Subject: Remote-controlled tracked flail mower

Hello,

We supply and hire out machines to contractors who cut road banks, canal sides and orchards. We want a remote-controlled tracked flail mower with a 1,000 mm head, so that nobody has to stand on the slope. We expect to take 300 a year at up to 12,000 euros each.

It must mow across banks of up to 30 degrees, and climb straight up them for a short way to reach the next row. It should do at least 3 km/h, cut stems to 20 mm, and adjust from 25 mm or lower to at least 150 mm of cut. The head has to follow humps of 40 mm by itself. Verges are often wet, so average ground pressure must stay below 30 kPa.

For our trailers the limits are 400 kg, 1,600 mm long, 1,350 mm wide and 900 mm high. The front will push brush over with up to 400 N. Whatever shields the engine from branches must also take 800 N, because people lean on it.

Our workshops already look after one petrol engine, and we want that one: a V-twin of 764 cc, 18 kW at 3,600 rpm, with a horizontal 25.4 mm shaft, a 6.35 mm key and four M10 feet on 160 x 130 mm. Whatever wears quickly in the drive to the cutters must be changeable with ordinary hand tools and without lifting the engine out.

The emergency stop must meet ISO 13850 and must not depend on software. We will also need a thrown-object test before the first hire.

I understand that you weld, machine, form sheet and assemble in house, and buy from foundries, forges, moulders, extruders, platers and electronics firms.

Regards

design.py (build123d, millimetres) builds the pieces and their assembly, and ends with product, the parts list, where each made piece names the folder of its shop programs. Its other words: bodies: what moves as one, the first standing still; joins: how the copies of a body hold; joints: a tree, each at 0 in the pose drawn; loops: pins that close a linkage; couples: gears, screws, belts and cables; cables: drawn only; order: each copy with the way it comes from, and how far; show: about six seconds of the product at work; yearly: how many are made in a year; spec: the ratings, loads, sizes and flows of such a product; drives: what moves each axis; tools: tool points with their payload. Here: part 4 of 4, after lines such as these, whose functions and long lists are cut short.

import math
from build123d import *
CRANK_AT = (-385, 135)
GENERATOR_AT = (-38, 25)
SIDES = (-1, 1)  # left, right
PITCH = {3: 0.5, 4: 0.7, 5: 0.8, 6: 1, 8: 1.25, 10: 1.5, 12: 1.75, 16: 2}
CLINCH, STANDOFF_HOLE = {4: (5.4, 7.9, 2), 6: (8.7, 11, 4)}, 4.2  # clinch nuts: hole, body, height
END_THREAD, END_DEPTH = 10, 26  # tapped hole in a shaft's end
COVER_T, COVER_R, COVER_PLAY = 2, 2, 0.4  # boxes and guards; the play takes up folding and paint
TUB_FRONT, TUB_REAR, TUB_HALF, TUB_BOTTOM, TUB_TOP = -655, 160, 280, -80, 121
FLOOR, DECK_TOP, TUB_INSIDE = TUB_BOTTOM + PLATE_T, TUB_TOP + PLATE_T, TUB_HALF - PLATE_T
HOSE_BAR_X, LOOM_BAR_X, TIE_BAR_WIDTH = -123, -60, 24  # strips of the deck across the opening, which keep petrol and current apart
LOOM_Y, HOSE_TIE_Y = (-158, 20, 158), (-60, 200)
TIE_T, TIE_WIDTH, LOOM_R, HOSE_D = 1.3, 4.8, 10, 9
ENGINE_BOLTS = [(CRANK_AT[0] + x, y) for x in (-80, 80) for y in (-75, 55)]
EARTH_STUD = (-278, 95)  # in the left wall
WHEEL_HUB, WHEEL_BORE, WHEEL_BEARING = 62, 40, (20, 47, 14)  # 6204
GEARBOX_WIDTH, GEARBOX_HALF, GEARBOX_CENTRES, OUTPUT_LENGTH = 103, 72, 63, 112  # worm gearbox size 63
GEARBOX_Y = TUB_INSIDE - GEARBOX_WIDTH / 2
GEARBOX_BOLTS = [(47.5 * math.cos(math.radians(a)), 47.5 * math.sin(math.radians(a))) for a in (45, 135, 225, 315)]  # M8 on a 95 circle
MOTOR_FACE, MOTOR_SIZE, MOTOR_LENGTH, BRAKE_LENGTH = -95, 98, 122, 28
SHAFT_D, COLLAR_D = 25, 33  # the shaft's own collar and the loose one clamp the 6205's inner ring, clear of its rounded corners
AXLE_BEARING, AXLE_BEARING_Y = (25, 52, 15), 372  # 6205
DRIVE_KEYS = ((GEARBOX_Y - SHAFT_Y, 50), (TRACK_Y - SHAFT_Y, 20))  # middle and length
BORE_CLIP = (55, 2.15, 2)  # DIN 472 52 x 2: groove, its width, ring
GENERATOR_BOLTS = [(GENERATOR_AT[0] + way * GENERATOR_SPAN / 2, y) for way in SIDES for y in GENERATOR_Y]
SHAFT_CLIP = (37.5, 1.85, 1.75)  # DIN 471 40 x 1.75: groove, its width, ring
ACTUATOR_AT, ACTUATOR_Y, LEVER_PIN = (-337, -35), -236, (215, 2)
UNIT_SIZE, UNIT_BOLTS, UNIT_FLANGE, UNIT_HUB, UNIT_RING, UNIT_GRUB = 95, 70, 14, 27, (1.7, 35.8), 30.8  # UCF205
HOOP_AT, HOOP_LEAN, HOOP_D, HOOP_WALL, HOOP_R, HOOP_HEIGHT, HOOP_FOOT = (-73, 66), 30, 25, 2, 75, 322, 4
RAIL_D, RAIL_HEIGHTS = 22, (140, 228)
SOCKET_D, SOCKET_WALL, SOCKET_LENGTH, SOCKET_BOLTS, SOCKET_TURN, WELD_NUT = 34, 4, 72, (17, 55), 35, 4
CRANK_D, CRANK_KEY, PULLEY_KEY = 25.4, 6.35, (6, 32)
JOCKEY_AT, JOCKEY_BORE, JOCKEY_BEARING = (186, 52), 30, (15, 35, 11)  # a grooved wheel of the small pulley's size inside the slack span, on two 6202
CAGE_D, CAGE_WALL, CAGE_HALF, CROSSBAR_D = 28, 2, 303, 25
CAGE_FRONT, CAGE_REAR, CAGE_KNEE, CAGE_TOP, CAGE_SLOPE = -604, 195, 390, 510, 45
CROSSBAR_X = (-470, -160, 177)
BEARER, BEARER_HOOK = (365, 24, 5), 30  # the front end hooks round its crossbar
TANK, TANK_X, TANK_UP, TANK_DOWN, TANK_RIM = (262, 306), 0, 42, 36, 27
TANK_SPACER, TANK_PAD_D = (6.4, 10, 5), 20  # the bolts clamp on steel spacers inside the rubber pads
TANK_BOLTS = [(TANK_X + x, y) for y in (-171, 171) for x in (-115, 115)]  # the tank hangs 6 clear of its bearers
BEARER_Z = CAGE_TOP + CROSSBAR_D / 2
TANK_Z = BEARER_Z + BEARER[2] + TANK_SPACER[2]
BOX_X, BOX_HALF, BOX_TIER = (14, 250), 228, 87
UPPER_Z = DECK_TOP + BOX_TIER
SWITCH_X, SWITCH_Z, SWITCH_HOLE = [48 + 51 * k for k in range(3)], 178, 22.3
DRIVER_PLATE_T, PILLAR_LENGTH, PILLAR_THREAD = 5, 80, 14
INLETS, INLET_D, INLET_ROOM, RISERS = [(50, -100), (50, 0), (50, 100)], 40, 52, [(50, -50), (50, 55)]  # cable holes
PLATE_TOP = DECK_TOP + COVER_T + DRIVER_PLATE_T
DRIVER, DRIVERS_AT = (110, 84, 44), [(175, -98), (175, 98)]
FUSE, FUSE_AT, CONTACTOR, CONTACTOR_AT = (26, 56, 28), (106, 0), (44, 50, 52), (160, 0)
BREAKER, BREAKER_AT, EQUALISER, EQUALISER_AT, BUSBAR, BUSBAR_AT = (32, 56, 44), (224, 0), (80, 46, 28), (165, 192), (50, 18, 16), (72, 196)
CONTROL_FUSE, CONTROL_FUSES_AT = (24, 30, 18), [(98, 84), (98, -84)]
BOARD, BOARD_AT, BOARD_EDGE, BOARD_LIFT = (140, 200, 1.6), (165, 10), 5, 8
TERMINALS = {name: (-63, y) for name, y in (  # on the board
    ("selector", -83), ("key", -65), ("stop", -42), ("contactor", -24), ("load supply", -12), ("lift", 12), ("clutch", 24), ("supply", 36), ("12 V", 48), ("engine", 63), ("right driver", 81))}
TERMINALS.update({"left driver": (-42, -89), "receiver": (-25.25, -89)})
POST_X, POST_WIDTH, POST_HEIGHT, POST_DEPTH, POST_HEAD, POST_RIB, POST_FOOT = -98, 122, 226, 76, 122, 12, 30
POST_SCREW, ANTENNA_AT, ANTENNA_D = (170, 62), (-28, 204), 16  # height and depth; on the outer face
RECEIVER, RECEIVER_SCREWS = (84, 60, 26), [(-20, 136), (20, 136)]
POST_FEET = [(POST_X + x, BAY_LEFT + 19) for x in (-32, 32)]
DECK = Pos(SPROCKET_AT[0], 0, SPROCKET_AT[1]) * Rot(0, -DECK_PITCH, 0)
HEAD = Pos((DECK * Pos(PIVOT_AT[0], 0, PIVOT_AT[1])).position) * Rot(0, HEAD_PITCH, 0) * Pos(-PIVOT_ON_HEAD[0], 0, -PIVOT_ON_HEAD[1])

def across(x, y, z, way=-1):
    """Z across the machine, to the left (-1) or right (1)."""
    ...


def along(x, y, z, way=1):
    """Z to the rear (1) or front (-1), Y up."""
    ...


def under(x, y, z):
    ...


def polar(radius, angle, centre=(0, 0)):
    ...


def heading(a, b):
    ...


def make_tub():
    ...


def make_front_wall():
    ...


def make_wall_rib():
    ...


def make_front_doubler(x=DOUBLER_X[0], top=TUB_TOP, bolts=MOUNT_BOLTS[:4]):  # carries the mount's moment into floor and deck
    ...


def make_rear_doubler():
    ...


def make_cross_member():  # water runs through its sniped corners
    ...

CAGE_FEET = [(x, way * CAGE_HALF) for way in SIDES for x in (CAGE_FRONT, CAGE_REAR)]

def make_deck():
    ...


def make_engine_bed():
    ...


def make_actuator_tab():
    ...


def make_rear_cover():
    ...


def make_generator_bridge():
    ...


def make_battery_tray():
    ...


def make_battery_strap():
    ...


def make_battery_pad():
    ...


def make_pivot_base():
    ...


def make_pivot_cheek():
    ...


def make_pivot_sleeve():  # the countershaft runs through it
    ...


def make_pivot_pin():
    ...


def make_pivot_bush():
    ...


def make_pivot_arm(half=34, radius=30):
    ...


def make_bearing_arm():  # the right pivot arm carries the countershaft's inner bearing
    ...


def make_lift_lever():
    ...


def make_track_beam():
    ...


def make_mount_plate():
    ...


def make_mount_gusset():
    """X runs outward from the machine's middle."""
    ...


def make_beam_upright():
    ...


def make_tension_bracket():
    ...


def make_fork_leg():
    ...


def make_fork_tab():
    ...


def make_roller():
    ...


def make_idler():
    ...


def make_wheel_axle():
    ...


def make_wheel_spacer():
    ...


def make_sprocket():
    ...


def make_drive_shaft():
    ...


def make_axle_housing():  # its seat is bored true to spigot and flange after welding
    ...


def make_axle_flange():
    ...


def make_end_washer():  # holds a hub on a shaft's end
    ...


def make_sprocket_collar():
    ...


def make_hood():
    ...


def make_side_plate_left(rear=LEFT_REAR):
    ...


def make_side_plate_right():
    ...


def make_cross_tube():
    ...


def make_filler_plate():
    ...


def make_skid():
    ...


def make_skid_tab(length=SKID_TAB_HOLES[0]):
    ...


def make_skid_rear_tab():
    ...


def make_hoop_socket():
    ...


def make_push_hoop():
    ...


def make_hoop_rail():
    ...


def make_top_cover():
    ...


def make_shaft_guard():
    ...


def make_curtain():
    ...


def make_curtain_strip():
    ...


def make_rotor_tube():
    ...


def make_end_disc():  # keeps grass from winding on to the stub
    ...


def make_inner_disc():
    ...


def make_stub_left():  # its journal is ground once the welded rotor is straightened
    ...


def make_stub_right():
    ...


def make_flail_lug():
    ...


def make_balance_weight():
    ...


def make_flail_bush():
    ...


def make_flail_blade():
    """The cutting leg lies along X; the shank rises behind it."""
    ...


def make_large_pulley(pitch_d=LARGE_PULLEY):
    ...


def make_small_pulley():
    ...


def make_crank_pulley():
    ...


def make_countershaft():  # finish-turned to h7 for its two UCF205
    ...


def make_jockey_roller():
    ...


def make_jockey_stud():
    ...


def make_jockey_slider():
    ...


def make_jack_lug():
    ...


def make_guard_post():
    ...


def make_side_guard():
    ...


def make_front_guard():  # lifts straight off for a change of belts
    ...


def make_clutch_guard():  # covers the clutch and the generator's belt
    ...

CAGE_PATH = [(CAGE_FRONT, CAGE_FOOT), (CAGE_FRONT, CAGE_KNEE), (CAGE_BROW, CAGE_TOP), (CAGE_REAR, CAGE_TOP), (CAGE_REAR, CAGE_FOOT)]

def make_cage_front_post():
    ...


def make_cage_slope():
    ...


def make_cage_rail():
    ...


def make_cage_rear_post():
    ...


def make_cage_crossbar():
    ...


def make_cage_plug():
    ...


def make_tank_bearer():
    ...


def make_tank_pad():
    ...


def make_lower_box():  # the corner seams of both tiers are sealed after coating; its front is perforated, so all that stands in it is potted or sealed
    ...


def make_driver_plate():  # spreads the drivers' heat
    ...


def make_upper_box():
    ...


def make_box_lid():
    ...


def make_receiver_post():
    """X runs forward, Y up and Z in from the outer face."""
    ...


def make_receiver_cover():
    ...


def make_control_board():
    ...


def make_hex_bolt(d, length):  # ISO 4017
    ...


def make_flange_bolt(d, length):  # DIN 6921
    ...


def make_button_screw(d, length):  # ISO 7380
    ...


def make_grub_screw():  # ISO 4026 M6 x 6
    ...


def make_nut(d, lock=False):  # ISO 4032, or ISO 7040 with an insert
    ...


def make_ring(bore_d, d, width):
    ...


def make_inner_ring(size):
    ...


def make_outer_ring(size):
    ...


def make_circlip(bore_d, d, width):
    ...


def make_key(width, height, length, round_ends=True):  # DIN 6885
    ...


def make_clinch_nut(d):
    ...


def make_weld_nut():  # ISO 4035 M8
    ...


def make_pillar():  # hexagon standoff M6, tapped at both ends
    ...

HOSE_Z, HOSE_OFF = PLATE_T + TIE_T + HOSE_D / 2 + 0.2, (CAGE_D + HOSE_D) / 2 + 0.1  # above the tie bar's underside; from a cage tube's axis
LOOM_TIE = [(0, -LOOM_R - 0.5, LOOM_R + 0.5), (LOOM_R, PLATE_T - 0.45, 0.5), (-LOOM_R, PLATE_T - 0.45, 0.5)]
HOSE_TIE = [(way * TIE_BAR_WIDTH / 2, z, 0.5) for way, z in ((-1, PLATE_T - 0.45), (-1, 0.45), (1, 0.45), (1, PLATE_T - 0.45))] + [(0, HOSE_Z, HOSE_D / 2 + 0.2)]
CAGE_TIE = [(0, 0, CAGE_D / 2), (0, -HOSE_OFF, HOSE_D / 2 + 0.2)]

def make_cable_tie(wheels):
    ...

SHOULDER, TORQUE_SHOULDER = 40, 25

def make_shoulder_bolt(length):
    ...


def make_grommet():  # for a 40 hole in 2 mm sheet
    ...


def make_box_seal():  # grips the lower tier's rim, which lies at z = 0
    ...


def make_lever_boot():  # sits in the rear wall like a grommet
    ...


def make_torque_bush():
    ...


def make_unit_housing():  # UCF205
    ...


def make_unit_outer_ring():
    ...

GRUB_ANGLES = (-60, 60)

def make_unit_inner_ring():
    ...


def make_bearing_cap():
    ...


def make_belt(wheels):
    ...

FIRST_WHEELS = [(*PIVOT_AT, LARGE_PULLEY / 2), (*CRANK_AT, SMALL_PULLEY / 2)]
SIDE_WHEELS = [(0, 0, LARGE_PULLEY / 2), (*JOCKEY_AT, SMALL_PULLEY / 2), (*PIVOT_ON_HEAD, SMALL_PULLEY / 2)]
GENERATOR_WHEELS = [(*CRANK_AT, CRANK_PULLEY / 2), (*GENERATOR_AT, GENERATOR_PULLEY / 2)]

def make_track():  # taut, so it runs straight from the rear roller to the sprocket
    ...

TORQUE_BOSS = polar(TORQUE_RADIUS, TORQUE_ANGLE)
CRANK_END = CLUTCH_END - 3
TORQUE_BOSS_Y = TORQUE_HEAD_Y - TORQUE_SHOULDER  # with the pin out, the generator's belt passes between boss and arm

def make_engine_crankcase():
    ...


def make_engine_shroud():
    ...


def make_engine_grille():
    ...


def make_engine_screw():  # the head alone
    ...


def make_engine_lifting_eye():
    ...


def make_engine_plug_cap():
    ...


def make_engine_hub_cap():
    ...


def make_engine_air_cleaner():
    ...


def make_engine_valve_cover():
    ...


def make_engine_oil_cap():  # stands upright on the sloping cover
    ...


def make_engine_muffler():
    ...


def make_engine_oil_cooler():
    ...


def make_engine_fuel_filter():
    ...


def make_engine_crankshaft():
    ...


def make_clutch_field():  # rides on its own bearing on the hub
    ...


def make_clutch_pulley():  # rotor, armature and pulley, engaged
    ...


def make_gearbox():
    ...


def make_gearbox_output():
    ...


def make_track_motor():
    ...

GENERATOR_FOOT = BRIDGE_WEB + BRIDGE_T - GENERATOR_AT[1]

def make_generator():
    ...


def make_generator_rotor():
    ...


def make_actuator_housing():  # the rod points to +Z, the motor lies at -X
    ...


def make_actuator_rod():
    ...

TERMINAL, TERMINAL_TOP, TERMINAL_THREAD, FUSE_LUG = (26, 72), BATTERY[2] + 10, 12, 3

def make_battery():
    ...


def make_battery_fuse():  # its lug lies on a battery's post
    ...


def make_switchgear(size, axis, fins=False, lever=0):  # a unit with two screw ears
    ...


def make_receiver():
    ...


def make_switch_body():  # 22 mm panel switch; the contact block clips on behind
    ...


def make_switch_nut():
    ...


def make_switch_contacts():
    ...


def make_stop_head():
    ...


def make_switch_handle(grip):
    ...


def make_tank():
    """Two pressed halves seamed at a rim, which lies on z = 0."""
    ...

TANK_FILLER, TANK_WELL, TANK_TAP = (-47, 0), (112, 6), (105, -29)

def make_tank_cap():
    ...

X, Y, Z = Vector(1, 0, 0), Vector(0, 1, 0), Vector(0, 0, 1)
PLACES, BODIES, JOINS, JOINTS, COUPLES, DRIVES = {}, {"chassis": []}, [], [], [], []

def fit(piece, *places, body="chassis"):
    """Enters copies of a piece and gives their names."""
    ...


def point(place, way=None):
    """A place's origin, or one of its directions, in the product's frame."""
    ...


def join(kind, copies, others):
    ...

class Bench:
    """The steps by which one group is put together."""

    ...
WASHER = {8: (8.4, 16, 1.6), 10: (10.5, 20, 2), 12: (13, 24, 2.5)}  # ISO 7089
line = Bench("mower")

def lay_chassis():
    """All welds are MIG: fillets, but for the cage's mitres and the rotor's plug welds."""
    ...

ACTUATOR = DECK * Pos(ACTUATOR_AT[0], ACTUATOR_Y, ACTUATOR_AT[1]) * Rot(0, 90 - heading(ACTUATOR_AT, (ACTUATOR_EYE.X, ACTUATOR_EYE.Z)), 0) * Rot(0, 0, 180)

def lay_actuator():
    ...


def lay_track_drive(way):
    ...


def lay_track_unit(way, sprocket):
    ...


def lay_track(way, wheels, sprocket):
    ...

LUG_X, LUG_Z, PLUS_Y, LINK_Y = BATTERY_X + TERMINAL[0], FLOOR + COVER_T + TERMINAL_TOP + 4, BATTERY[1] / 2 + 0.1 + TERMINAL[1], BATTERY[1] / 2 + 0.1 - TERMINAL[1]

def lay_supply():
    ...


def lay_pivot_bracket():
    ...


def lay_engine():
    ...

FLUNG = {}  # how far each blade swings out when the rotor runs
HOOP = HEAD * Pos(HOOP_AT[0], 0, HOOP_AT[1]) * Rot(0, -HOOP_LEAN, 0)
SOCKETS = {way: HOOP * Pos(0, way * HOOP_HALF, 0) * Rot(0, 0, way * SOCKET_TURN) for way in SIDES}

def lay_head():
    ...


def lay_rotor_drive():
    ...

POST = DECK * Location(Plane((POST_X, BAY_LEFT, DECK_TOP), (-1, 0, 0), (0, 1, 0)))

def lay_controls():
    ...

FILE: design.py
def lay_receiver():
    cover = Bench("receiver cover")
    line.put(fit("Receiver post", POST), Y)
    line.bolt("Screw M6x12", [DECK * Pos(*at, DECK_TOP + COVER_T) for at in POST_FEET])
    line.put(fit("Receiver", POST), travel=60)
    line.bolt("Cover screw M4x10", [POST * under(*at, 0) for at in RECEIVER_SCREWS])
    back = cover.put(fit("Receiver cover", POST * Pos(0, 0, POST_DEPTH) * Rot(0, 180, 0)))
    sides = [POST * Pos(way * POST_WIDTH / 2, *POST_SCREW) * Rot(0, way * 90, 0) for way in SIDES]
    cover.put(fit("Clinch nut M4", *[side * under(0, 0, -2 * COVER_T - COVER_PLAY) for side in sides]), travel=15, press=back)
    line.take(cover, POST, (0, 0, 70))
    line.bolt("Screw M4x10", sides)

def lay_cage():
    cage, frames = Bench("cage"), []
    for way in SIDES:
        tubes, feet = [], [DECK * Pos(x, way * CAGE_HALF, DECK_TOP) for x in (CAGE_FRONT, CAGE_REAR)]
        for piece, a, b in zip(("Cage front post", "Cage slope", "Cage rail", "Cage rear post"), CAGE_PATH, CAGE_PATH[1:]):
            tubes += cage.put(fit(piece, DECK * Pos(a[0], way * CAGE_HALF, a[1]) * Rot(0, 90 - heading(a, b), 0)), way * Y, weld=tubes[-1:])
        for foot, post in zip(feet, (tubes[0], tubes[3])):
            cage.put(fit("Cage plug", foot), -Z, 30, weld=[post])
        if way < 0:
            bars = cage.put(fit("Cage crossbar", *[DECK * along(x, 0, CAGE_TOP) for x in CROSSBAR_X]), X)
        join("weld", bars, tubes[2:3])
    cage.put(fit("Tank bearer", *[DECK * Pos(0, y, BEARER_Z) for _, y in TANK_BOLTS[::2]]), weld=bars[1:])
    line.take(cage, DECK, (0, 0, 400))
    line.bolt("Flange bolt M10x25", [DECK * under(*at, TUB_TOP) for at in CAGE_FEET])
    seats = [DECK * Pos(*at, TANK_Z - TANK_SPACER[2]) for at in TANK_BOLTS]
    line.put(fit("Tank spacer", *seats))
    line.put(fit("Tank pad", *seats))
    line.put(fit("Tank", DECK * Pos(TANK_X, 0, TANK_Z)) + fit("Tank cap", DECK * Pos(TANK_X + TANK_FILLER[0], TANK_FILLER[1], TANK_Z + TANK_UP)), travel=120, unit=True)
    line.bolt("Flange bolt M6x20", [DECK * Pos(*at, TANK_Z + 2) for at in TANK_BOLTS], 2 + TANK_SPACER[2] + BEARER[2])


def lay_hoop():
    guard, plane = Bench("hoop"), HOOP * along(0, 0, 0)
    hoop = guard.put(fit("Push hoop", plane, body="head"))
    guard.put(fit("Hoop rail", *[HOOP * Pos(0, 0, z) * Rot(0, 0, 90) for z in RAIL_HEIGHTS], body="head"), -Z, 260, weld=hoop)
    line.take(guard, HOOP, (0, 0, 100))
    seats = [SOCKETS[way] * along(0, 0, z) for way in SIDES for z in SOCKET_BOLTS]
    line.put(fit("Nut M8", *[seat * Pos(0, 0, SOCKET_D / 2 + WELD_NUT) for seat in seats], body="head"), travel=20)
    line.bolt("Bolt M8x20", [seat * Pos(0, 0, HOOP_D / 2 + 20) for seat in seats], body="head")


def lay_ties():
    looms = line.wind(fit("Loom tie", *[DECK * along(LOOM_BAR_X, y, TUB_TOP) for y in LOOM_Y]))
    join("tie", looms + line.wind(fit("Hose tie", *[DECK * across(HOSE_BAR_X, y, TUB_TOP) for y in HOSE_TIE_Y])), ["Deck-1"])
    join("tie", line.wind(fit("Cage tie", *[DECK * along(x, CAGE_HALF, CAGE_TOP) for x in (-40, 110)])), ["Cage rail-2"])
    join("tie", line.wind(fit("Cage tie", *[DECK * Pos(CAGE_REAR, CAGE_HALF, z) * Rot(0, 0, -90) for z in (200, 420)])), ["Cage rear post-2"])


lay_chassis()
for hand in SIDES:
    lay_track(hand, *lay_track_unit(hand, lay_track_drive(hand)))
lay_actuator()
lay_controls()
lay_supply()
lay_pivot_bracket()
lay_receiver()
lay_engine()
lay_head()
lay_rotor_drive()
lay_cage()
lay_hoop()
lay_ties()


def copies(piece, shape):
    return [place * shape for place in PLACES[piece]]


if __name__ == "__main__":
    assembly = Compound(children=[
        *copies("Tub", make_tub()),  # Tub
        *copies("Front wall", make_front_wall()),  # Front wall
        *copies("Wall rib", make_wall_rib()),  # Wall rib
        *copies("Front doubler", make_front_doubler()),  # Front doubler
        *copies("Rear doubler", make_rear_doubler()),  # Rear doubler
        *copies("Cross member", make_cross_member()),  # Cross member
        *copies("Engine bed", make_engine_bed()),  # Engine bed
        *copies("Actuator tab", make_actuator_tab()),  # Actuator tab
        *copies("Deck", make_deck()),  # Deck
        *copies("Track motor", make_track_motor()),  # Track motor
        *copies("Gearbox output", make_gearbox_output()),  # Gearbox output
        *copies("Gearbox", make_gearbox()),  # Gearbox
        *copies("Axle housing", make_axle_housing()),  # Axle housing
        *copies("Axle flange", make_axle_flange()),  # Axle flange
        *copies("Drive shaft", make_drive_shaft()),  # Drive shaft
        *copies("End washer", make_end_washer()),  # End washer
        *copies("Bearing 6205 outer ring", make_outer_ring(AXLE_BEARING)),  # Bearing 6205 outer ring
        *copies("Bearing 6205 inner ring", make_inner_ring(AXLE_BEARING)),  # Bearing 6205 inner ring
        *copies("Sprocket collar", make_sprocket_collar()),  # Sprocket collar
        *copies("Sprocket", make_sprocket()),  # Sprocket
        *copies("Track beam", make_track_beam()),  # Track beam
        *copies("Mount gusset", make_mount_gusset()),  # Mount gusset
        *copies("Mount plate", make_mount_plate()),  # Mount plate
        *copies("Beam upright", make_beam_upright()),  # Beam upright
        *copies("Tension bracket", make_tension_bracket()),  # Tension bracket
        *copies("Fork tab", make_fork_tab()),  # Fork tab
        *copies("Fork leg", make_fork_leg()),  # Fork leg
        *copies("Idler", make_idler()),  # Idler
        *copies("Bearing 6204 outer ring", make_outer_ring(WHEEL_BEARING)),  # Bearing 6204 outer ring
        *copies("Bearing 6204 inner ring", make_inner_ring(WHEEL_BEARING)),  # Bearing 6204 inner ring
        *copies("Wheel spacer", make_wheel_spacer()),  # Wheel spacer
        *copies("Wheel axle", make_wheel_axle()),  # Wheel axle
        *copies("Roller", make_roller()),  # Roller
        *copies("Track", make_track()),  # Track
        *copies("Actuator housing", make_actuator_housing()),  # Actuator housing
        *copies("Actuator rod", make_actuator_rod()),  # Actuator rod
        *copies("Generator bridge", make_generator_bridge()),  # Generator bridge
        *copies("Generator", make_generator()),  # Generator
        *copies("Generator rotor", make_generator_rotor()),  # Generator rotor
        *copies("Battery tray", make_battery_tray()),  # Battery tray
        *copies("Battery", make_battery()),  # Battery
        *copies("Battery fuse", make_battery_fuse()),  # Battery fuse
        *copies("Battery pad", make_battery_pad()),  # Battery pad
        *copies("Battery strap", make_battery_strap()),  # Battery strap
        *copies("Rear cover", make_rear_cover()),  # Rear cover
        *copies("Pivot base", make_pivot_base()),  # Pivot base
        *copies("Pivot cheek", make_pivot_cheek()),  # Pivot cheek
        *copies("Receiver post", make_receiver_post()),  # Receiver post
        *copies("Receiver", make_receiver()),  # Receiver
        *copies("Receiver cover", make_receiver_cover()),  # Receiver cover
        *copies("Engine crankcase", make_engine_crankcase()),  # Engine crankcase
        *copies("Engine crankshaft", make_engine_crankshaft()),  # Engine crankshaft
        *copies("Engine shroud", make_engine_shroud()),  # Engine shroud
        *copies("Engine grille", make_engine_grille()),  # Engine grille
        *copies("Engine hub cap", make_engine_hub_cap()),  # Engine hub cap
        *copies("Engine air cleaner", make_engine_air_cleaner()),  # Engine air cleaner
        *copies("Engine valve cover", make_engine_valve_cover()),  # Engine valve cover
        *copies("Engine oil cap", make_engine_oil_cap()),  # Engine oil cap
        *copies("Engine muffler", make_engine_muffler()),  # Engine muffler
        *copies("Engine oil cooler", make_engine_oil_cooler()),  # Engine oil cooler
        *copies("Engine fuel filter", make_engine_fuel_filter()),  # Engine fuel filter
        *copies("Engine lifting eye", make_engine_lifting_eye()),  # Engine lifting eye
        *copies("Engine plug cap", make_engine_plug_cap()),  # Engine plug cap
        *copies("Engine screw", make_engine_screw()),  # Engine screw
        *copies("Crank pulley", make_crank_pulley()),  # Crank pulley
        *copies("Clutch field", make_clutch_field()),  # Clutch field
        *copies("Clutch pulley", make_clutch_pulley()),  # Clutch pulley
        *copies("Torque bush", make_torque_bush()),  # Torque bush
        *copies("Torque pin", make_shoulder_bolt(TORQUE_SHOULDER)),  # Torque pin
        *copies("Generator belt", make_belt(GENERATOR_WHEELS)),  # Generator belt
        *copies("Hood", make_hood()),  # Hood
        *copies("Cross tube", make_cross_tube()),  # Cross tube
        *copies("Side plate left", make_side_plate_left()),  # Side plate left
        *copies("Side plate right", make_side_plate_right()),  # Side plate right
        *copies("Pivot arm", make_pivot_arm()),  # Pivot arm
        *copies("Bearing arm", make_bearing_arm()),  # Bearing arm
        *copies("Lift lever", make_lift_lever()),  # Lift lever
        *copies("Hoop socket", make_hoop_socket()),  # Hoop socket
        *copies("Shaft guard", make_shaft_guard()),  # Shaft guard
        *copies("Jack lug", make_jack_lug()),  # Jack lug
        *copies("Pivot bush", make_pivot_bush()),  # Pivot bush
        *copies("Curtain", make_curtain()),  # Curtain
        *copies("Curtain strip", make_curtain_strip()),  # Curtain strip
        *copies("Top cover", make_top_cover()),  # Top cover
        *copies("Guard post", make_guard_post()),  # Guard post
        *copies("Rotor tube", make_rotor_tube()),  # Rotor tube
        *copies("Stub left", make_stub_left()),  # Stub left
        *copies("Inner disc", make_inner_disc()),  # Inner disc
        *copies("End disc", make_end_disc()),  # End disc
        *copies("Stub right", make_stub_right()),  # Stub right
        *copies("Flail lug", make_flail_lug()),  # Flail lug
        *copies("Balance weight", make_balance_weight()),  # Balance weight
        *copies("Flail bush", make_flail_bush()),  # Flail bush
        *copies("Flail blade", make_flail_blade()),  # Flail blade
        *copies("Filler plate", make_filler_plate()),  # Filler plate
        *copies("Flange unit housing", make_unit_housing()),  # Flange unit housing
        *copies("Flange unit outer ring", make_unit_outer_ring()),  # Flange unit outer ring
        *copies("Flange unit inner ring", make_unit_inner_ring()),  # Flange unit inner ring
        *copies("Bearing cap", make_bearing_cap()),  # Bearing cap
        *copies("Skid", make_skid()),  # Skid
        *copies("Skid tab", make_skid_tab()),  # Skid tab
        *copies("Skid rear tab", make_skid_rear_tab()),  # Skid rear tab
        *copies("Front guard", make_front_guard()),  # Front guard
        *copies("Clutch guard", make_clutch_guard()),  # Clutch guard
        *copies("Pivot pin", make_pivot_pin()),  # Pivot pin
        *copies("Pivot sleeve", make_pivot_sleeve()),  # Pivot sleeve
        *copies("Countershaft", make_countershaft()),  # Countershaft
        *copies("Large pulley", make_large_pulley()),  # Large pulley
        *copies("Small pulley", make_small_pulley()),  # Small pulley
        *copies("Jockey slider", make_jockey_slider()),  # Jockey slider
        *copies("Jockey stud", make_jockey_stud()),  # Jockey stud
        *copies("Jockey roller", make_jockey_roller()),  # Jockey roller
        *copies("Bearing 6202 outer ring", make_outer_ring(JOCKEY_BEARING)),  # Bearing 6202 outer ring
        *copies("Bearing 6202 inner ring", make_inner_ring(JOCKEY_BEARING)),  # Bearing 6202 inner ring
        *copies("First belt", make_belt(FIRST_WHEELS)),  # First belt
        *copies("Side belt", make_belt(SIDE_WHEELS)),  # Side belt
        *copies("Side guard", make_side_guard()),  # Side guard
        *copies("Lower box", make_lower_box()),  # Lower box
        *copies("Grommet", make_grommet()),  # Grommet
        *copies("Driver plate", make_driver_plate()),  # Driver plate
        *copies("Motor driver", make_switchgear(DRIVER, 1, fins=True)),  # Motor driver
        *copies("Fuse holder", make_switchgear(FUSE, 1)),  # Fuse holder
        *copies("Contactor", make_switchgear(CONTACTOR, 1)),  # Contactor
        *copies("Breaker", make_switchgear(BREAKER, 1, lever=14)),  # Breaker
        *copies("Lever boot", make_lever_boot()),  # Lever boot
        *copies("Equaliser", make_switchgear(EQUALISER, 0, fins=True)),  # Equaliser
        *copies("Busbar", make_switchgear(BUSBAR, 0)),  # Busbar
        *copies("Control fuse", make_switchgear(CONTROL_FUSE, 1)),  # Control fuse
        *copies("Selector body", make_switch_body()),  # Selector body
        *copies("Selector head", make_switch_handle((8, 20, 24))),  # Selector head
        *copies("Selector nut", make_switch_nut()),  # Selector nut
        *copies("Selector contacts", make_switch_contacts()),  # Selector contacts
        *copies("Key switch body", make_switch_body()),  # Key switch body
        *copies("Key switch head", make_switch_handle((20, 3, 28))),  # Key switch head
        *copies("Key switch nut", make_switch_nut()),  # Key switch nut
        *copies("Key switch contacts", make_switch_contacts()),  # Key switch contacts
        *copies("Stop button body", make_switch_body()),  # Stop button body
        *copies("Stop button head", make_stop_head()),  # Stop button head
        *copies("Stop button nut", make_switch_nut()),  # Stop button nut
        *copies("Stop button contacts", make_switch_contacts()),  # Stop button contacts
        *copies("Pillar", make_pillar()),  # Pillar
        *copies("Box seal", make_box_seal()),  # Box seal
        *copies("Upper box", make_upper_box()),  # Upper box
        *copies("Control board", make_control_board()),  # Control board
        *copies("Box lid", make_box_lid()),  # Box lid
        *copies("Cage front post", make_cage_front_post()),  # Cage front post
        *copies("Cage slope", make_cage_slope()),  # Cage slope
        *copies("Cage rail", make_cage_rail()),  # Cage rail
        *copies("Cage rear post", make_cage_rear_post()),  # Cage rear post
        *copies("Cage plug", make_cage_plug()),  # Cage plug
        *copies("Cage crossbar", make_cage_crossbar()),  # Cage crossbar
        *copies("Tank bearer", make_tank_bearer()),  # Tank bearer
        *copies("Tank spacer", make_ring(*TANK_SPACER)),  # Tank spacer
        *copies("Tank pad", make_tank_pad()),  # Tank pad
        *copies("Tank", make_tank()),  # Tank
        *copies("Tank cap", make_tank_cap()),  # Tank cap
        *copies("Push hoop", make_push_hoop()),  # Push hoop
        *copies("Hoop rail", make_hoop_rail()),  # Hoop rail
        *copies("Loom tie", make_cable_tie(LOOM_TIE)),  # Loom tie
        *copies("Hose tie", make_cable_tie(HOSE_TIE)),  # Hose tie
        *copies("Cage tie", make_cable_tie(CAGE_TIE)),  # Cage tie
        *copies("Bolt M10x25", make_hex_bolt(10, 25)),  # Bolt M10x25
        *copies("Bolt M10x35", make_hex_bolt(10, 35)),  # Bolt M10x35
        *copies("Bolt M10x40", make_hex_bolt(10, 40)),  # Bolt M10x40
        *copies("Bolt M10x100", make_hex_bolt(10, 100)),  # Bolt M10x100
        *copies("Bolt M12x100", make_hex_bolt(12, 100)),  # Bolt M12x100
        *copies("Bolt M12x25", make_hex_bolt(12, 25)),  # Bolt M12x25
        *copies("Bolt M8x20", make_hex_bolt(8, 20)),  # Bolt M8x20
        *copies("Bore circlip", make_circlip(45, BORE_CLIP[0], BORE_CLIP[2])),  # Bore circlip
        *copies("Clinch nut M4", make_clinch_nut(4)),  # Clinch nut M4
        *copies("Clinch nut M6", make_clinch_nut(6)),  # Clinch nut M6
        *copies("Crank key", make_key(CRANK_KEY, CRANK_KEY, 80)),  # Crank key
        *copies("Cover screw M4x10", make_button_screw(4, 10)),  # Cover screw M4x10
        *copies("Cover screw M6x16", make_button_screw(6, 16)),  # Cover screw M6x16
        *copies("End bolt M10x25", make_hex_bolt(10, 25)),  # End bolt M10x25
        *copies("Flail bolt M10x35", make_hex_bolt(10, 35)),  # Flail bolt M10x35
        *copies("Flail nut M10", make_nut(10, lock=True)),  # Flail nut M10
        *copies("Flange bolt M10x25", make_flange_bolt(10, 25)),  # Flange bolt M10x25
        *copies("Flange bolt M10x30", make_flange_bolt(10, 30)),  # Flange bolt M10x30
        *copies("Flange bolt M6x20", make_flange_bolt(6, 20)),  # Flange bolt M6x20
        *copies("Flange bolt M8x16", make_flange_bolt(8, 16)),  # Flange bolt M8x16
        *copies("Flange bolt M8x20", make_flange_bolt(8, 20)),  # Flange bolt M8x20
        *copies("Flange bolt M8x25", make_flange_bolt(8, 25)),  # Flange bolt M8x25
        *copies("Flange bolt M8x30", make_flange_bolt(8, 30)),  # Flange bolt M8x30
        *copies("Grub screw M6x6", make_grub_screw()),  # Grub screw M6x6
        *copies("Key 6x6x32", make_key(PULLEY_KEY[0], *PULLEY_KEY)),  # Key 6x6x32
        *copies("Key 8x7x20", make_key(8, 7, DRIVE_KEYS[1][1], False)),  # Key 8x7x20
        *copies("Key 8x7x50", make_key(8, 7, DRIVE_KEYS[0][1])),  # Key 8x7x50
        *copies("Lock nut M10", make_nut(10, lock=True)),  # Lock nut M10
        *copies("Lock nut M6", make_nut(6, lock=True)),  # Lock nut M6
        *copies("Lock nut M8", make_nut(8, lock=True)),  # Lock nut M8
        *copies("Nut M12", make_nut(12)),  # Nut M12
        *copies("Nut M10", make_nut(10)),  # Nut M10
        *copies("Nut M8", make_nut(8)),  # Nut M8
        *copies("Screw M10x30", make_button_screw(10, 30)),  # Screw M10x30
        *copies("Screw M3x6", make_button_screw(3, 6)),  # Screw M3x6
        *copies("Screw M4x10", make_button_screw(4, 10)),  # Screw M4x10
        *copies("Screw M4x8", make_button_screw(4, 8)),  # Screw M4x8
        *copies("Screw M6x12", make_button_screw(6, 12)),  # Screw M6x12
        *copies("Screw M6x16", make_button_screw(6, 16)),  # Screw M6x16
        *copies("Screw M8x16", make_button_screw(8, 16)),  # Screw M8x16
        *copies("Screw M8x20", make_button_screw(8, 20)),  # Screw M8x20
        *copies("Shaft circlip", make_circlip(SHAFT_CLIP[0], 48, SHAFT_CLIP[2])),  # Shaft circlip
        *copies("Shoulder bolt", make_shoulder_bolt(SHOULDER)),  # Shoulder bolt
        *copies("Standoff M3x8", make_ring(3, STANDOFF_HOLE, BOARD_LIFT)),  # Standoff M3x8
        *copies("Washer M10", make_ring(*WASHER[10])),  # Washer M10
        *copies("Washer M12", make_ring(*WASHER[12])),  # Washer M12
        *copies("Washer M8", make_ring(*WASHER[8])),  # Washer M8
        *copies("Weld nut M8", make_weld_nut()),  # Weld nut M8
    ])


# ---- Materials, finishes and bought parts

YELLOW, GREY, BLACK, ZINC, BRIGHT = "#f7ab08 paint", "#363c45 paint", "#0e0f12 paint", "zinc steel", "bright steel"
S235, S355, DC01, C45 = "mild steel S235", "structural steel S355", "steel DC01", "steel C45"


def made(material, finish, *names):
    return {name: {"folder": name.lower().replace(" ", "_"), "material": material, "finish": finish} for name in names}


def bought(title, *parts):
    """A unit from (name, material, finish, grams, threads) parts."""
    return {name: {"bought": title, "material": material, "finish": finish, "grams": grams, **({"threads": threads} if threads else {})} for name, material, finish, grams, *threads in parts}


def thread(d, start, end, male=False, pitch=None):
    return {"male": male, "d": d, "pitch": pitch or PITCH[d], "from": list(start), "to": list(end)}


def fastener(name):
    kind, _, size = name.rpartition(" ")
    if kind != "Flange bolt":
        standard = {"Bolt": "ISO4017", "Screw": "ISO7380", "Grub screw": "ISO4026", "Nut": "ISO4032", "Lock nut": "ISO7040", "Washer": "ISO7089", "Clinch nut": "CLINCH", "Standoff": "STANDOFF"}
        return {"bought": f"{standard[kind]} {size}"}
    d, length = map(int, size[1:].split("x"))
    grams = round({6: 5.4, 8: 10.9, 10: 17.6}[d] + 0.005 * d * d * length, 1)
    return bought(f"hex flange bolt M{d} x {length}, class 8.8, zinc plated, DIN 6921", (name, "steel, class 8.8", ZINC, grams, thread(d, (0, 0, -2 * PITCH[d]), (0, 0, -length), True)))[name]


def sealed_bearing(number, size, *grams):
    rings = [(f"Bearing {number} {ring} ring", "bearing steel 100Cr6", BRIGHT, mass) for ring, mass in zip(("inner", "outer"), grams)]
    return bought(f"sealed deep groove ball bearing {number}-2RS C3, " + " x ".join(map(str, size)), *rings)


def switch(name, title, head):
    nut, body = thread(22, (0, 0, 0), (0, 0, 6), pitch=1.5), thread(22, (0, 0, -10), (0, 0, -0.5), True, 1.5)
    return bought(title, (f"{name} body", "PA6", "black plastic", 14, body), (f"{name} head", "PA6", head, 14), (f"{name} nut", "PA6", "grey plastic", 4, nut), (f"{name} contacts", "PA6", "grey plastic", 28))


PIECES = {
    **made(S355, YELLOW, "Tub", "Front wall", "Wall rib", "Front doubler", "Rear doubler", "Cross member", "Deck", "Track beam", "Fork tab"),
    **made(S235, YELLOW, "Engine bed", "Actuator tab", "Mount gusset", "Mount plate", "Beam upright", "Tension bracket", "Fork leg", "Axle flange"),
    **made(S235, YELLOW, "Hood", "Cross tube", "Side plate left", "Side plate right", "Lift lever", "Hoop socket", "Shaft guard", "Jack lug"),
    **made(S355, YELLOW, "Axle housing", "Pivot arm", "Bearing arm"),
    **made(DC01, YELLOW, "Rear cover", "Lower box", "Upper box", "Box lid"),
    **made(S235, GREY, "Generator bridge", "Filler plate", "Curtain strip"),
    **made(S355, GREY, "Pivot base", "Pivot cheek", "Skid", "Skid tab", "Skid rear tab", "Push hoop", "Hoop rail"),
    **made("cast iron", GREY, "Roller", "Idler"),
    **made(DC01, GREY, "Battery tray", "Battery strap", "Top cover", "Front guard", "Clutch guard", "Side guard", "Receiver post", "Receiver cover"),
    **made(S235, BLACK, "Cage front post", "Cage slope", "Cage rail", "Cage rear post", "Cage crossbar", "Cage plug", "Tank bearer"),
    **made(S355, BLACK, "Rotor tube", "Stub left", "Stub right", "Inner disc", "End disc", "Flail lug", "Balance weight"),
    **made(S235, ZINC, "Wheel spacer", "Sprocket collar", "Guard post"),
    **made(S355, ZINC, "Jockey slider", "Jockey stud", "Jockey roller"),
    **made("alloy steel 42CrMo4", ZINC, "End washer"),
    **made(C45, BRIGHT, "Drive shaft", "Wheel axle", "Countershaft"),
    **made(C45, "blackened steel", "Pivot pin", "Pivot sleeve"),
    **made(C45, GREY, "Sprocket"),
    **made("alloy steel 42CrMo4", "blackened steel", "Flail blade", "Flail bush"),
    **made("cast iron", BRIGHT, "Large pulley", "Crank pulley"),
    **made("cast iron", "blackened steel", "Small pulley"),
    **made("phosphor bronze", "bronze", "Pivot bush"),
    **made("aluminium 5052-H32", "aluminium", "Driver plate"),
    **made("rubber EPDM", "black rubber", "Curtain", "Battery pad"),
    **made("rubber NBR", "black rubber", "Tank pad"),
    **made("FR4", "green plastic", "Control board"),
    **bought(
        "petrol engine, V-twin 764 cc, 18 kW at 3600 rpm, shaft 25.4, 12 V starter and fuel valve, magneto ignition, with muffler and oil cooler",
        ("Engine crankcase", "aluminium", "#303235 paint", 40000, thread(8, (TORQUE_BOSS[0], TORQUE_BOSS_Y, TORQUE_BOSS[1]), (TORQUE_BOSS[0], TORQUE_BOSS_Y - 18, TORQUE_BOSS[1])),
         *[thread(10, (x - CRANK_AT[0], y, -CRANK_AT[1]), (x - CRANK_AT[0], y, 25 - CRANK_AT[1])) for x, y in ENGINE_BOLTS]),
        ("Engine crankshaft", "steel", BRIGHT, 950, thread(END_THREAD, (0, 0, CRANK_END), (0, 0, CRANK_END - END_DEPTH))),
        ("Engine shroud", "PA6-GF30", "#2a2b2e plastic", 1800), ("Engine grille", "PA6-GF30", "#1c1d20 plastic", 200), ("Engine hub cap", "PA6", "#d8142c plastic", 10),
        ("Engine air cleaner", "PA6-GF30", "#2f3034 plastic", 1200), ("Engine valve cover", "aluminium", "aluminium", 300), ("Engine oil cap", "PA6", "#f7ab08 plastic", 20),
        ("Engine muffler", "steel", BLACK, 4500), ("Engine oil cooler", "aluminium", "aluminium", 400), ("Engine fuel filter", "PA6", "white plastic", 20),
        ("Engine lifting eye", "steel", ZINC, 20), ("Engine plug cap", "steel", ZINC, 30), ("Engine screw", "steel", ZINC, 2)),
    **bought("electromagnetic mower clutch and brake 24 V 50 W, 140 Nm, bore 25.4, three-groove SPA pulley 112", ("Clutch field", "steel", BLACK, 1600), ("Clutch pulley", "steel", ZINC, 3900)),
    **bought(
        "brushless worm gear motor 24 V 850 W, size 63, 30:1, 107 rpm, with 60 H8 register, Hall sensors, thermistor and power-off brake",
        ("Gearbox", "aluminium", "#8d939b paint", 5540, *[thread(8, (x, way * GEARBOX_WIDTH / 2, z), (x, way * (GEARBOX_WIDTH / 2 - 16), z)) for way in SIDES for x, z in GEARBOX_BOLTS]),
        ("Gearbox output", "steel", BRIGHT, 660), ("Track motor", "aluminium", BLACK, 4800)),
    **bought(
        "self-exciting alternator 28 V 90 A with built-in regulator and SPA pulley 80",
        ("Generator", "aluminium", "aluminium", 5600, *[thread(8, (x - GENERATOR_AT[0], y, GENERATOR_FOOT), (x - GENERATOR_AT[0], y, GENERATOR_FOOT + 16)) for x, y in GENERATOR_BOLTS]),
        ("Generator rotor", "steel", ZINC, 950)),
    **bought("electric linear actuator 24 V, 6000 N, 5 mm/s, stroke 150, solid eyes 375 apart, self-locking, with end switches", ("Actuator housing", "aluminium", "aluminium", 1416), ("Actuator rod", "stainless steel 304", BRIGHT, 660)),
    **bought("rubber track 150 x 60 x 32 with steel cores and cords", ("Track", "rubber", "#25262b rubber", 11600)),
    **bought("raw-edge cogged wedge belt XPA 1007, 12.7 x 10, 9 kW on a 112 pulley at 3600 rpm", ("First belt", "rubber", "black rubber", 110)),
    **bought("raw-edge cogged wedge belt XPA 1082, 12.7 x 10, 8.5 kW on a 112 pulley at 3200 rpm", ("Side belt", "rubber", "black rubber", 120)),
    **bought("raw-edge cogged wedge belt XPA 1030, 12.7 x 10", ("Generator belt", "rubber", "black rubber", 110)),
    **bought(
        "flanged bearing unit UCF205 with cap seat, shaft 25, bolts 70 apart", ("Flange unit housing", "cast iron", GREY, 640), ("Flange unit outer ring", "bearing steel 100Cr6", BRIGHT, 105),
        ("Flange unit inner ring", "bearing steel 100Cr6", BRIGHT, 86, *[thread(6, (*polar(SHAFT_D / 2, a), UNIT_GRUB), (*polar(16.8, a), UNIT_GRUB)) for a in GRUB_ANGLES])),
    **bought("closed end cap for bearing unit 205", ("Bearing cap", "PP", "#0e0f12 plastic", 35)),
    **sealed_bearing(6202, JOCKEY_BEARING, 14, 31), **sealed_bearing(6204, WHEEL_BEARING, 33, 73), **sealed_bearing(6205, AXLE_BEARING, 42, 86),
    **bought("steel fuel tank 5 l with tap and cap, its vent shutting when turned over", ("Tank", "steel", "#4a4e57 paint", 2600), ("Tank cap", "PA6", "#1596d2 plastic", 50)),
    **bought("sealed AGM starter battery 12 V 20 Ah, 181 x 77 x 167, M6 posts", (
        "Battery", "ABS", "#2a2b2e plastic", 6000, *[thread(6, (TERMINAL[0], way * TERMINAL[1], TERMINAL_TOP), (TERMINAL[0], way * TERMINAL[1], TERMINAL_TOP - TERMINAL_THREAD)) for way in SIDES])),
    **bought("covered battery post fuse holder with a slow 125 A strip fuse and a 15 A blade fuse, 32 V", ("Battery fuse", "PA6", "black plastic", 70)),
    **bought("potted brushless motor driver 24 V 50 A, 100 A peak, supply limited to 60 A, with brake output and Hall inputs", ("Motor driver", "aluminium", "aluminium", 520)),
    **bought("sealed fuse holder with 125 A strip fuse, 32 V", ("Fuse holder", "PA6", "black plastic", 60)),
    **bought("sealed fuse holder with 15 A blade fuse, 32 V", ("Control fuse", "PA6", "black plastic", 20)),
    **bought("sealed contactor 24 V coil, 150 A", ("Contactor", "PA6", "black plastic", 300)),
    **bought("sealed circuit breaker 150 A, 48 V, with lever", ("Breaker", "PA6", "black plastic", 140)),
    **bought("rubber boot for a breaker's lever, 20 x 34 hole, 2 mm panel", ("Lever boot", "rubber EPDM", "black rubber", 3)),
    **bought("EPDM edge seal for 2 mm sheet, 8 wide, 1.39 m", ("Box seal", "rubber EPDM", "black rubber", 65)),
    **bought("potted battery equaliser 24 V to 12 V, 10 A", ("Equaliser", "aluminium", "aluminium", 220)),
    **bought("covered busbar 150 A", ("Busbar", "PA6", "black plastic", 50)),
    **bought("radio receiver 2.4 GHz, 10 channels, 5 V, with fail-safe", ("Receiver", "ABS", "black plastic", 120, *[thread(4, (*at, COVER_T), (*at, COVER_T + 10)) for at in RECEIVER_SCREWS])),
    **switch("Selector", "panel selector switch 22 mm, short handle, 2 positions, 1 NO", "black plastic"),
    **switch("Key switch", "panel key switch 22 mm with key, off-on-reset, spring return from reset, 2 NO", "black plastic"),
    **switch("Stop button", "emergency stop button 22 mm, low 40 mm head, twist release, 2 NC", "#d8141e plastic"),
    **bought("rubber grommet for a 40 mm hole, 40 x 32, 2 mm panel", ("Grommet", "rubber", "black rubber", 7)),
    **bought("hexagon standoff M6 x 80, tapped at both ends, 10 across flats, steel", ("Pillar", "steel", ZINC, 48, *[thread(6, (0, 0, z), (0, 0, z + way * PILLAR_THREAD)) for z, way in ((0, 1), (PILLAR_LENGTH, -1))])),
    **bought("steel spacer 6.4 x 10 x 5, zinc plated", ("Tank spacer", "steel", ZINC, 1.8)),
    **bought("thin hex nut M8, 13 x 4, unplated for welding", ("Weld nut M8", S235, YELLOW, 3, thread(8, (0, 0, 0), (0, 0, WELD_NUT)))),
    **bought("cable tie 4.8 x 200, black nylon, 220 N", ("Loom tie", "PA6", "black plastic", 0.6)),
    **bought("cable tie 4.8 x 200, black nylon, fuel-proof, 220 N", ("Hose tie", "PA6", "black plastic", 0.5)),
    **bought("cable tie 4.8 x 250, black nylon, 220 N", ("Cage tie", "PA6", "black plastic", 0.8)),
    **bought("parallel key DIN6885 A 8 x 7 x 50, steel C45", ("Key 8x7x50", C45, BRIGHT, 21)),
    **bought("parallel key DIN6885 B 8 x 7 x 20, steel C45", ("Key 8x7x20", C45, BRIGHT, 9)),
    **bought("parallel key DIN6885 A 6 x 6 x 32, steel C45", ("Key 6x6x32", C45, BRIGHT, 9)),
    **bought("parallel key 1/4 inch x 80, steel C45", ("Crank key", C45, BRIGHT, 25)),
    **bought("hex bolt M10 x 25, class 8.8, with thread-locking patch to DIN 267-28", ("End bolt M10x25", "steel, class 8.8", ZINC, 24, thread(10, (0, 0, -3), (0, 0, -25), True))),
    **bought("ground shoulder bolt 10 x 40, thread M8 x 13, class 12.9", ("Shoulder bolt", "steel, class 12.9", "blackened steel", 39, thread(8, (0, 0, -SHOULDER), (0, 0, -SHOULDER - 13), True))),
    **bought("ground shoulder bolt 10 x 25, thread M8 x 13, class 12.9", ("Torque pin", "steel, class 12.9", "blackened steel", 30, thread(8, (0, 0, -TORQUE_SHOULDER), (0, 0, -TORQUE_SHOULDER - 13), True))),
    **bought("rubber grommet for a 17 mm hole, 17 x 10, 4 mm panel", ("Torque bush", "rubber NBR", "black rubber", 3)),
    "Flail bolt M10x35": {"bought": "ISO4017 M10x35", "finish": "blackened steel"},  # class 10.9
    "Screw M10x30": {"bought": "ISO7380 M10x30", "finish": "blackened steel"},
    **{f"Cover screw {size}": {"bought": f"ISO7380 {size}", "finish": "blackened steel"} for size in ("M4x10", "M6x16")},
    "Flail nut M10": {"bought": "ISO7040 M10", "finish": "blackened steel"},
    **bought("shaft circlip DIN 471 40 x 1.75, groove 37.5 x 1.85", ("Shaft circlip", "spring steel", "blackened steel", 6)),
    **bought("bore circlip DIN 472 52 x 2, groove 55 x 2.15", ("Bore circlip", "spring steel", "blackened steel", 8.8)),
}
PIECES.update({name: fastener(name) for name in PLACES if name not in PIECES})
for name in ("Shaft circlip", "Bore circlip", "Grommet", "Torque bush", "Lever boot", "Box seal", "First belt", "Side belt", "Generator belt", "Loom tie", "Hose tie", "Cage tie"):
    PIECES[name]["flexible"] = True


def cable(d, finish, *corners, end="chassis"):
    """A run through corners in deck sizes, each bent to more than three diameters."""
    corners = [Vector(c) for c in corners]
    ways = [(b - a).normalized() for a, b in zip(corners, corners[1:])]
    through = [(corners[0], ways[0])]
    for at, before, after in zip(corners[1:], ways, ways[1:]):
        reach = 3.2 * d * math.tan(math.radians(before.get_angle(after) / 2))
        through += [(at - before * reach, before), (at + after * reach, after)]
    through.append((corners[-1], ways[-1]))
    return {"d": d, "finish": finish, "through": [[end if k == len(through) - 1 else "chassis", point(DECK * Pos(at)), point(DECK, way)] for k, (at, way) in enumerate(through)]}


def to_board(terminal, riser, *corners, end="chassis", pole=0):
    """A control cable from a terminal of the board, down through a riser and on through the corners."""
    x, y, top = BOARD_AT[0] + TERMINALS[terminal][0], BOARD_AT[1] + TERMINALS[terminal][1] + 2.5 * pole, UPPER_Z + BOARD_LIFT + BOARD[2]
    level = top + 26 + 0.9 * (RISERS[0][0] + 10 - riser[0])  # those that reach further lie higher
    return cable(5, SHEATH, (x, y, top), (x, y, level), (*riser, level), (*riser, corners[0]), *corners[1:], end=end)


RED, SHEATH = "red plastic", "black rubber"
LOOM, LOOM_Z, HOSE_RAIL, HOSE_POST, HOSE_DECK = LOOM_Y[2], TUB_TOP - LOOM_R - 0.5, CAGE_TOP - HOSE_OFF, CAGE_REAR - HOSE_OFF, TUB_TOP + HOSE_Z
FUSE_TOP, BREAKER_TOP, BUSBAR_TOP, CONTROL_FUSE_TOP, EQUALISER_TOP, DRIVER_TOP = (PLATE_TOP + size[2] for size in (FUSE, BREAKER, BUSBAR, CONTROL_FUSE, EQUALISER, DRIVER))
MOTOR_SIDE, GLAND = GEARBOX_Y - MOTOR_SIZE / 2, [(DECK.inverse() * ACTUATOR * Pos(-46, 0, z)).position for z in (-70, 8)]

# Rails. The breaker lies in the batteries' minus lead, so it isolates 24 V and 12 V alike; all returns meet at the busbar behind it.
#   24 V, 120 A: two 12 V 20 Ah batteries in series > 125 A fuse > contactor > both motor drivers (16 mm2).
#   28 V, 90 A: alternator > load side of the 125 A fuse; return by its earth lead to the engine and on to the busbar (16 mm2). Rated loads take 78 A.
#   24 V, 2 A: 125 A fuse > 15 A fuse > board > 1 A fuse > key switch > stop circuit, and 5 V regulator for the controller and the receiver.
#   24 V, 7 A: contactor > 15 A fuse > board (10 A fuse) > clutch and lift relays.
#   12 V, 150 A for seconds: slow 125 A fuse on the right battery's post > starter (16 mm2 in conduit); return by the engine's earth lead.
#   12 V, 10 A: 15 A fuse on the same post > equaliser, which keeps both batteries at one voltage > board (10 A fuse) > start and run relays.
# Loads and inputs
#   Track motors, 42 A rated and 100 A peak in the phases: one driver each, which draws 60 A at most, by three 10 mm2 cores; Hall sensors, thermistor and brake by a second lead.
#   Drivers: speed, direction and enable from the board. Lift actuator, 5 A and 25 A stalled, with its own end switches: 30 A relays K5 and K6.
#   Clutch, 2 A: relay K2. Contactor coil: K1. Starter solenoid: 30 A relay K3. Fuel valve: K4. Magneto: K8 earths its kill wire unless the engine is to run.
#   Receiver and selector: inputs of the board.
#   Stop button: its first contact drops the self-holding relay K7, which feeds every other coil; its second breaks the contactor's coil lead. So drives, clutch,
#   lift, fuel and spark stop and the brakes close without software. Releasing it starts nothing: the key must be turned on to reset.
CABLES = [
    cable(8, RED, (LUG_X, -LINK_Y, LUG_Z), (LUG_X, LINK_Y - 9, LUG_Z)),  # battery link
    cable(8, RED, (LUG_X, -PLUS_Y, LUG_Z), (54, -109, LUG_Z), (54, -109, 203), (106, -18, 203), (106, -18, FUSE_TOP)),  # battery to fuse
    cable(8, RED, (119, 18, 150), (138, 18, 150)),  # fuse to contactor
    *[cable(8, RED, (160, way * 25, 160), (160, way * 56, 160)) for way in SIDES],  # contactor to drivers
    cable(8, SHEATH, (LUG_X, PLUS_Y, LUG_Z), (54, 109, LUG_Z), (54, 109, 203), (224, -18, 203), (224, -18, BREAKER_TOP)),  # battery to breaker
    cable(8, SHEATH, (224, 18, BREAKER_TOP), (224, 18, 203), (90, 196, 203), (90, 196, BUSBAR_TOP)),  # breaker to busbar
    cable(8, SHEATH, (88, 187, 142), (88, 128, 142), (120, 128, 142)),  # busbar to right driver
    cable(8, SHEATH, (76, 196, BUSBAR_TOP), (76, 196, 181), (76, -128, 181), (120, -128, 166)),  # busbar to left driver
    *[cable(6.5, SHEATH, (120, way * 100, 165 + k), (50 - k, way * 100, 165 + k), (50 - k, way * 100, 104 + k), (-25, way * LOOM, LOOM_Z + k), (-150, way * LOOM, LOOM_Z + k), (-180, way * MOTOR_SIDE, 90 + k))
      for way in SIDES for k in (-7, 0, 7)],  # motor phases
    *[cable(6, SHEATH, (120, way * 85, 165), (50, way * 91, 165), (50, way * 91, 104), (-28, way * (LOOM - 6.6), LOOM_Z), (-175, way * (LOOM - 6.6), LOOM_Z), (-205, way * MOTOR_SIDE, 96)) for way in SIDES],  # Hall sensors, thermistors and brakes
    cable(8, RED, (-12, -25, 84), (8, -18, 98), (51, -9, 99), (51, -9, 192), (106, 18, 192), (106, 18, FUSE_TOP)),  # alternator to fuse
    cable(8, SHEATH, (-99, 55, 45), (-170, 55, 45), (-267, 55, 100)),  # alternator to engine
    cable(8, SHEATH, (-267, LOOM_Y[1] - 5.3, 112), (-30, LOOM_Y[1] - 5.3, 112), (8, 4, 100), (58, 1, 96), (58, 1, 153), (76, 55, 153), (76, 100, 142), (76, 187, 142)),  # engine to busbar
    cable(11, SHEATH, (LUG_X - 12, 45, LUG_Z + 2), (0, 36, LOOM_Z), (-35, LOOM_Y[1] + 4.5, LOOM_Z), (-155, LOOM_Y[1] + 4.5, LOOM_Z), (-200, LOOM_Y[1] + 4.5, 155)),  # starter
    cable(4, SHEATH, (EARTH_STUD[0], 16 - TUB_HALF, EARTH_STUD[1]), (EARTH_STUD[0], -245, EARTH_STUD[1]), (MOTOR_FACE - MOTOR_LENGTH, -245, 106)),  # earth stud to motor
    cable(5, RED, (104, 28, 145), (104, 69, 145)),  # fuse to control fuse
    cable(5, RED, (144, -25, 145), (144, -46, 145), (104, -46, 145), (104, -69, 145)),  # contactor to load fuse
    cable(5, RED, (106, 93, CONTROL_FUSE_TOP), (106, 93, 185), (150, 180, 185), (150, 180, EQUALISER_TOP)),  # equaliser, 24 V
    cable(5, RED, (LUG_X - 12, 32, LUG_Z), (52, 10, LUG_Z), (52, 10, 185), (70, 28, 194), (120, 40, 194), (190, 180, 194), (190, 180, EQUALISER_TOP)),  # equaliser, 12 V
    cable(5, SHEATH, (125, 204, 142), (97, 200, 142)),  # equaliser to busbar
    *[to_board(name, riser, 192, (x - 10, -130, 192), (x, -160, 192), (x, 47 - BOX_HALF, 192)) for name, riser, x in zip(("selector", "key", "stop"), ((53, -62), (46, -50), (53, -57)), SWITCH_X)],
    to_board("left driver", (61, -46), 194, (126, -70, 194), (126, -70, DRIVER_TOP)),
    to_board("right driver", (60, 58), 194, (126, 70, 194), (126, 70, DRIVER_TOP)),
    to_board("contactor", (45, -44), 170, (110, -38, 172), (138, -15, 176)),
    to_board("load supply", (54, -49), 186, (66, -58, 170), (96, -76, 172), (96, -76, CONTROL_FUSE_TOP)),
    to_board("supply", (55, 45), 186, (66, 58, 170), (96, 74, 172), (96, 74, CONTROL_FUSE_TOP), pole=1),
    to_board("supply", (40, 62), 194, (28, 100, 194), (56, 196, 194), (56, 196, BUSBAR_TOP), pole=-1),
    to_board("12 V", (53, 53), 194, (100, 112, 194), (132, 204, 194), (132, 204, EQUALISER_TOP)),
    to_board("lift", (54, -39), 190, (34, -80, 172), (43, -108, 160), (43, -108, 108), (-22, -LOOM - 6.2, LOOM_Z), (-110, -LOOM - 6.2, LOOM_Z), (-150, -166, 60), (-190, -166, 0), *GLAND, end="actuator"),
    to_board("receiver", (39, -44), 190, (41, -4, 160), (41, -4, 110), (-30, -90, 108), (-92, -120, 108), (-92, -150, 165), (-92, -218, 185), (-92, -218, 251)),
    to_board("clutch", (40, 50), 190, (43, 108, 160), (43, 108, 108), (-22, LOOM + 6.2, LOOM_Z), (-110, LOOM + 6.2, LOOM_Z), (-160, 160, 70), (-260, 150, 70), (-290, 144, 104), (-324, 144, 115)),
    to_board("engine", (52, 63), 190, (43, 6, 160), (43, 6, 96), (-30, LOOM_Y[1] - 2.5, LOOM_Z - 6), (-150, LOOM_Y[1] - 2.5, LOOM_Z - 6), (-175, -20, 125), (-200, -20, 155)),
    cable(  # NBR fuel hose: tap, right rail, rear post, tie bar, under the engine, filter
        HOSE_D, SHEATH, (-137, 125, TANK_Z + TANK_TAP[1]), (-137, 215, TANK_Z + TANK_TAP[1]), (-137, 266, HOSE_RAIL), (-100, CAGE_HALF, HOSE_RAIL), (HOSE_POST, CAGE_HALF, HOSE_RAIL), (HOSE_POST, CAGE_HALF, HOSE_DECK),
        (130, 262, HOSE_DECK), (HOSE_BAR_X, 262, HOSE_DECK), (HOSE_BAR_X, -110, HOSE_DECK), (-165, -128, HOSE_DECK), (-230, -128, -25), (-520, -128, -25), (-555, -122, 22), (-571, -84, 60), (-571, -84, 145)),
    cable(7, SHEATH, (-612, -75, 281), (-612, -96, 281), (-580, -120, 278)),  # plug lead
    cable(8, SHEATH, (-571, -84, 213), (-571, -84, 232), (-548, -84, 248)),  # filter to the engine's pump
    cable(11, SHEATH, (-567, -194, 188), (-567, -194, 208), (-600, -150, 255), (-600, -20, 262), (-560, 20, 200), (-540, 20, 124)),  # oil cooler
    cable(11, SHEATH, (-567, -136, 188), (-567, -136, 211), (-598, -112, 240), (-598, -30, 236), (-565, 0, 180), (-558, 10, 122)),
]

product = {
    "name": "Radio-controlled tracked flail mower",
    "yearly": 300,
    "pieces": PIECES,
    "bodies": BODIES,
    "joins": JOINS,
    "joints": JOINTS,
    "loops": [{"between": ["ram", "head"], "at": point(HEAD * Pos(LEVER_PIN[0], ACTUATOR_Y, LEVER_PIN[1])), "axis": [0, 1, 0]}],
    "couples": COUPLES,
    "drives": DRIVES,
    "tools": [{"on": "Rotor tube-1", "at": point(HEAD), "payload_kg": 0}],
    "cables": CABLES,
    "order": line.steps,
    "show": [
        {"move": {"key switch": 90}, "seconds": 0.3},
        {"move": {"key switch": 45}, "seconds": 0.2},
        {"move": {"lift": 100}, "seconds": 1.2},
        {"move": {"crank": 720, **FLUNG}, "seconds": 1},
        {"move": {"lift": -30, "crank": 2160}, "seconds": 1.5, "steady": True},
        {"move": {"crank": 4320, "left sprocket": -540, "right sprocket": -540}, "seconds": 2, "steady": True},
    ],
    "spec": {
        "grams": 373000,
        "volts": 24,
        "loads": [{"on": "Push hoop-1", "newtons": 400, "way": [1, 0, 0]}, {"joint": "left sprocket", "newton_metres": 140}, {"joint": "rotor", "newton_metres": 59}],
    },
}
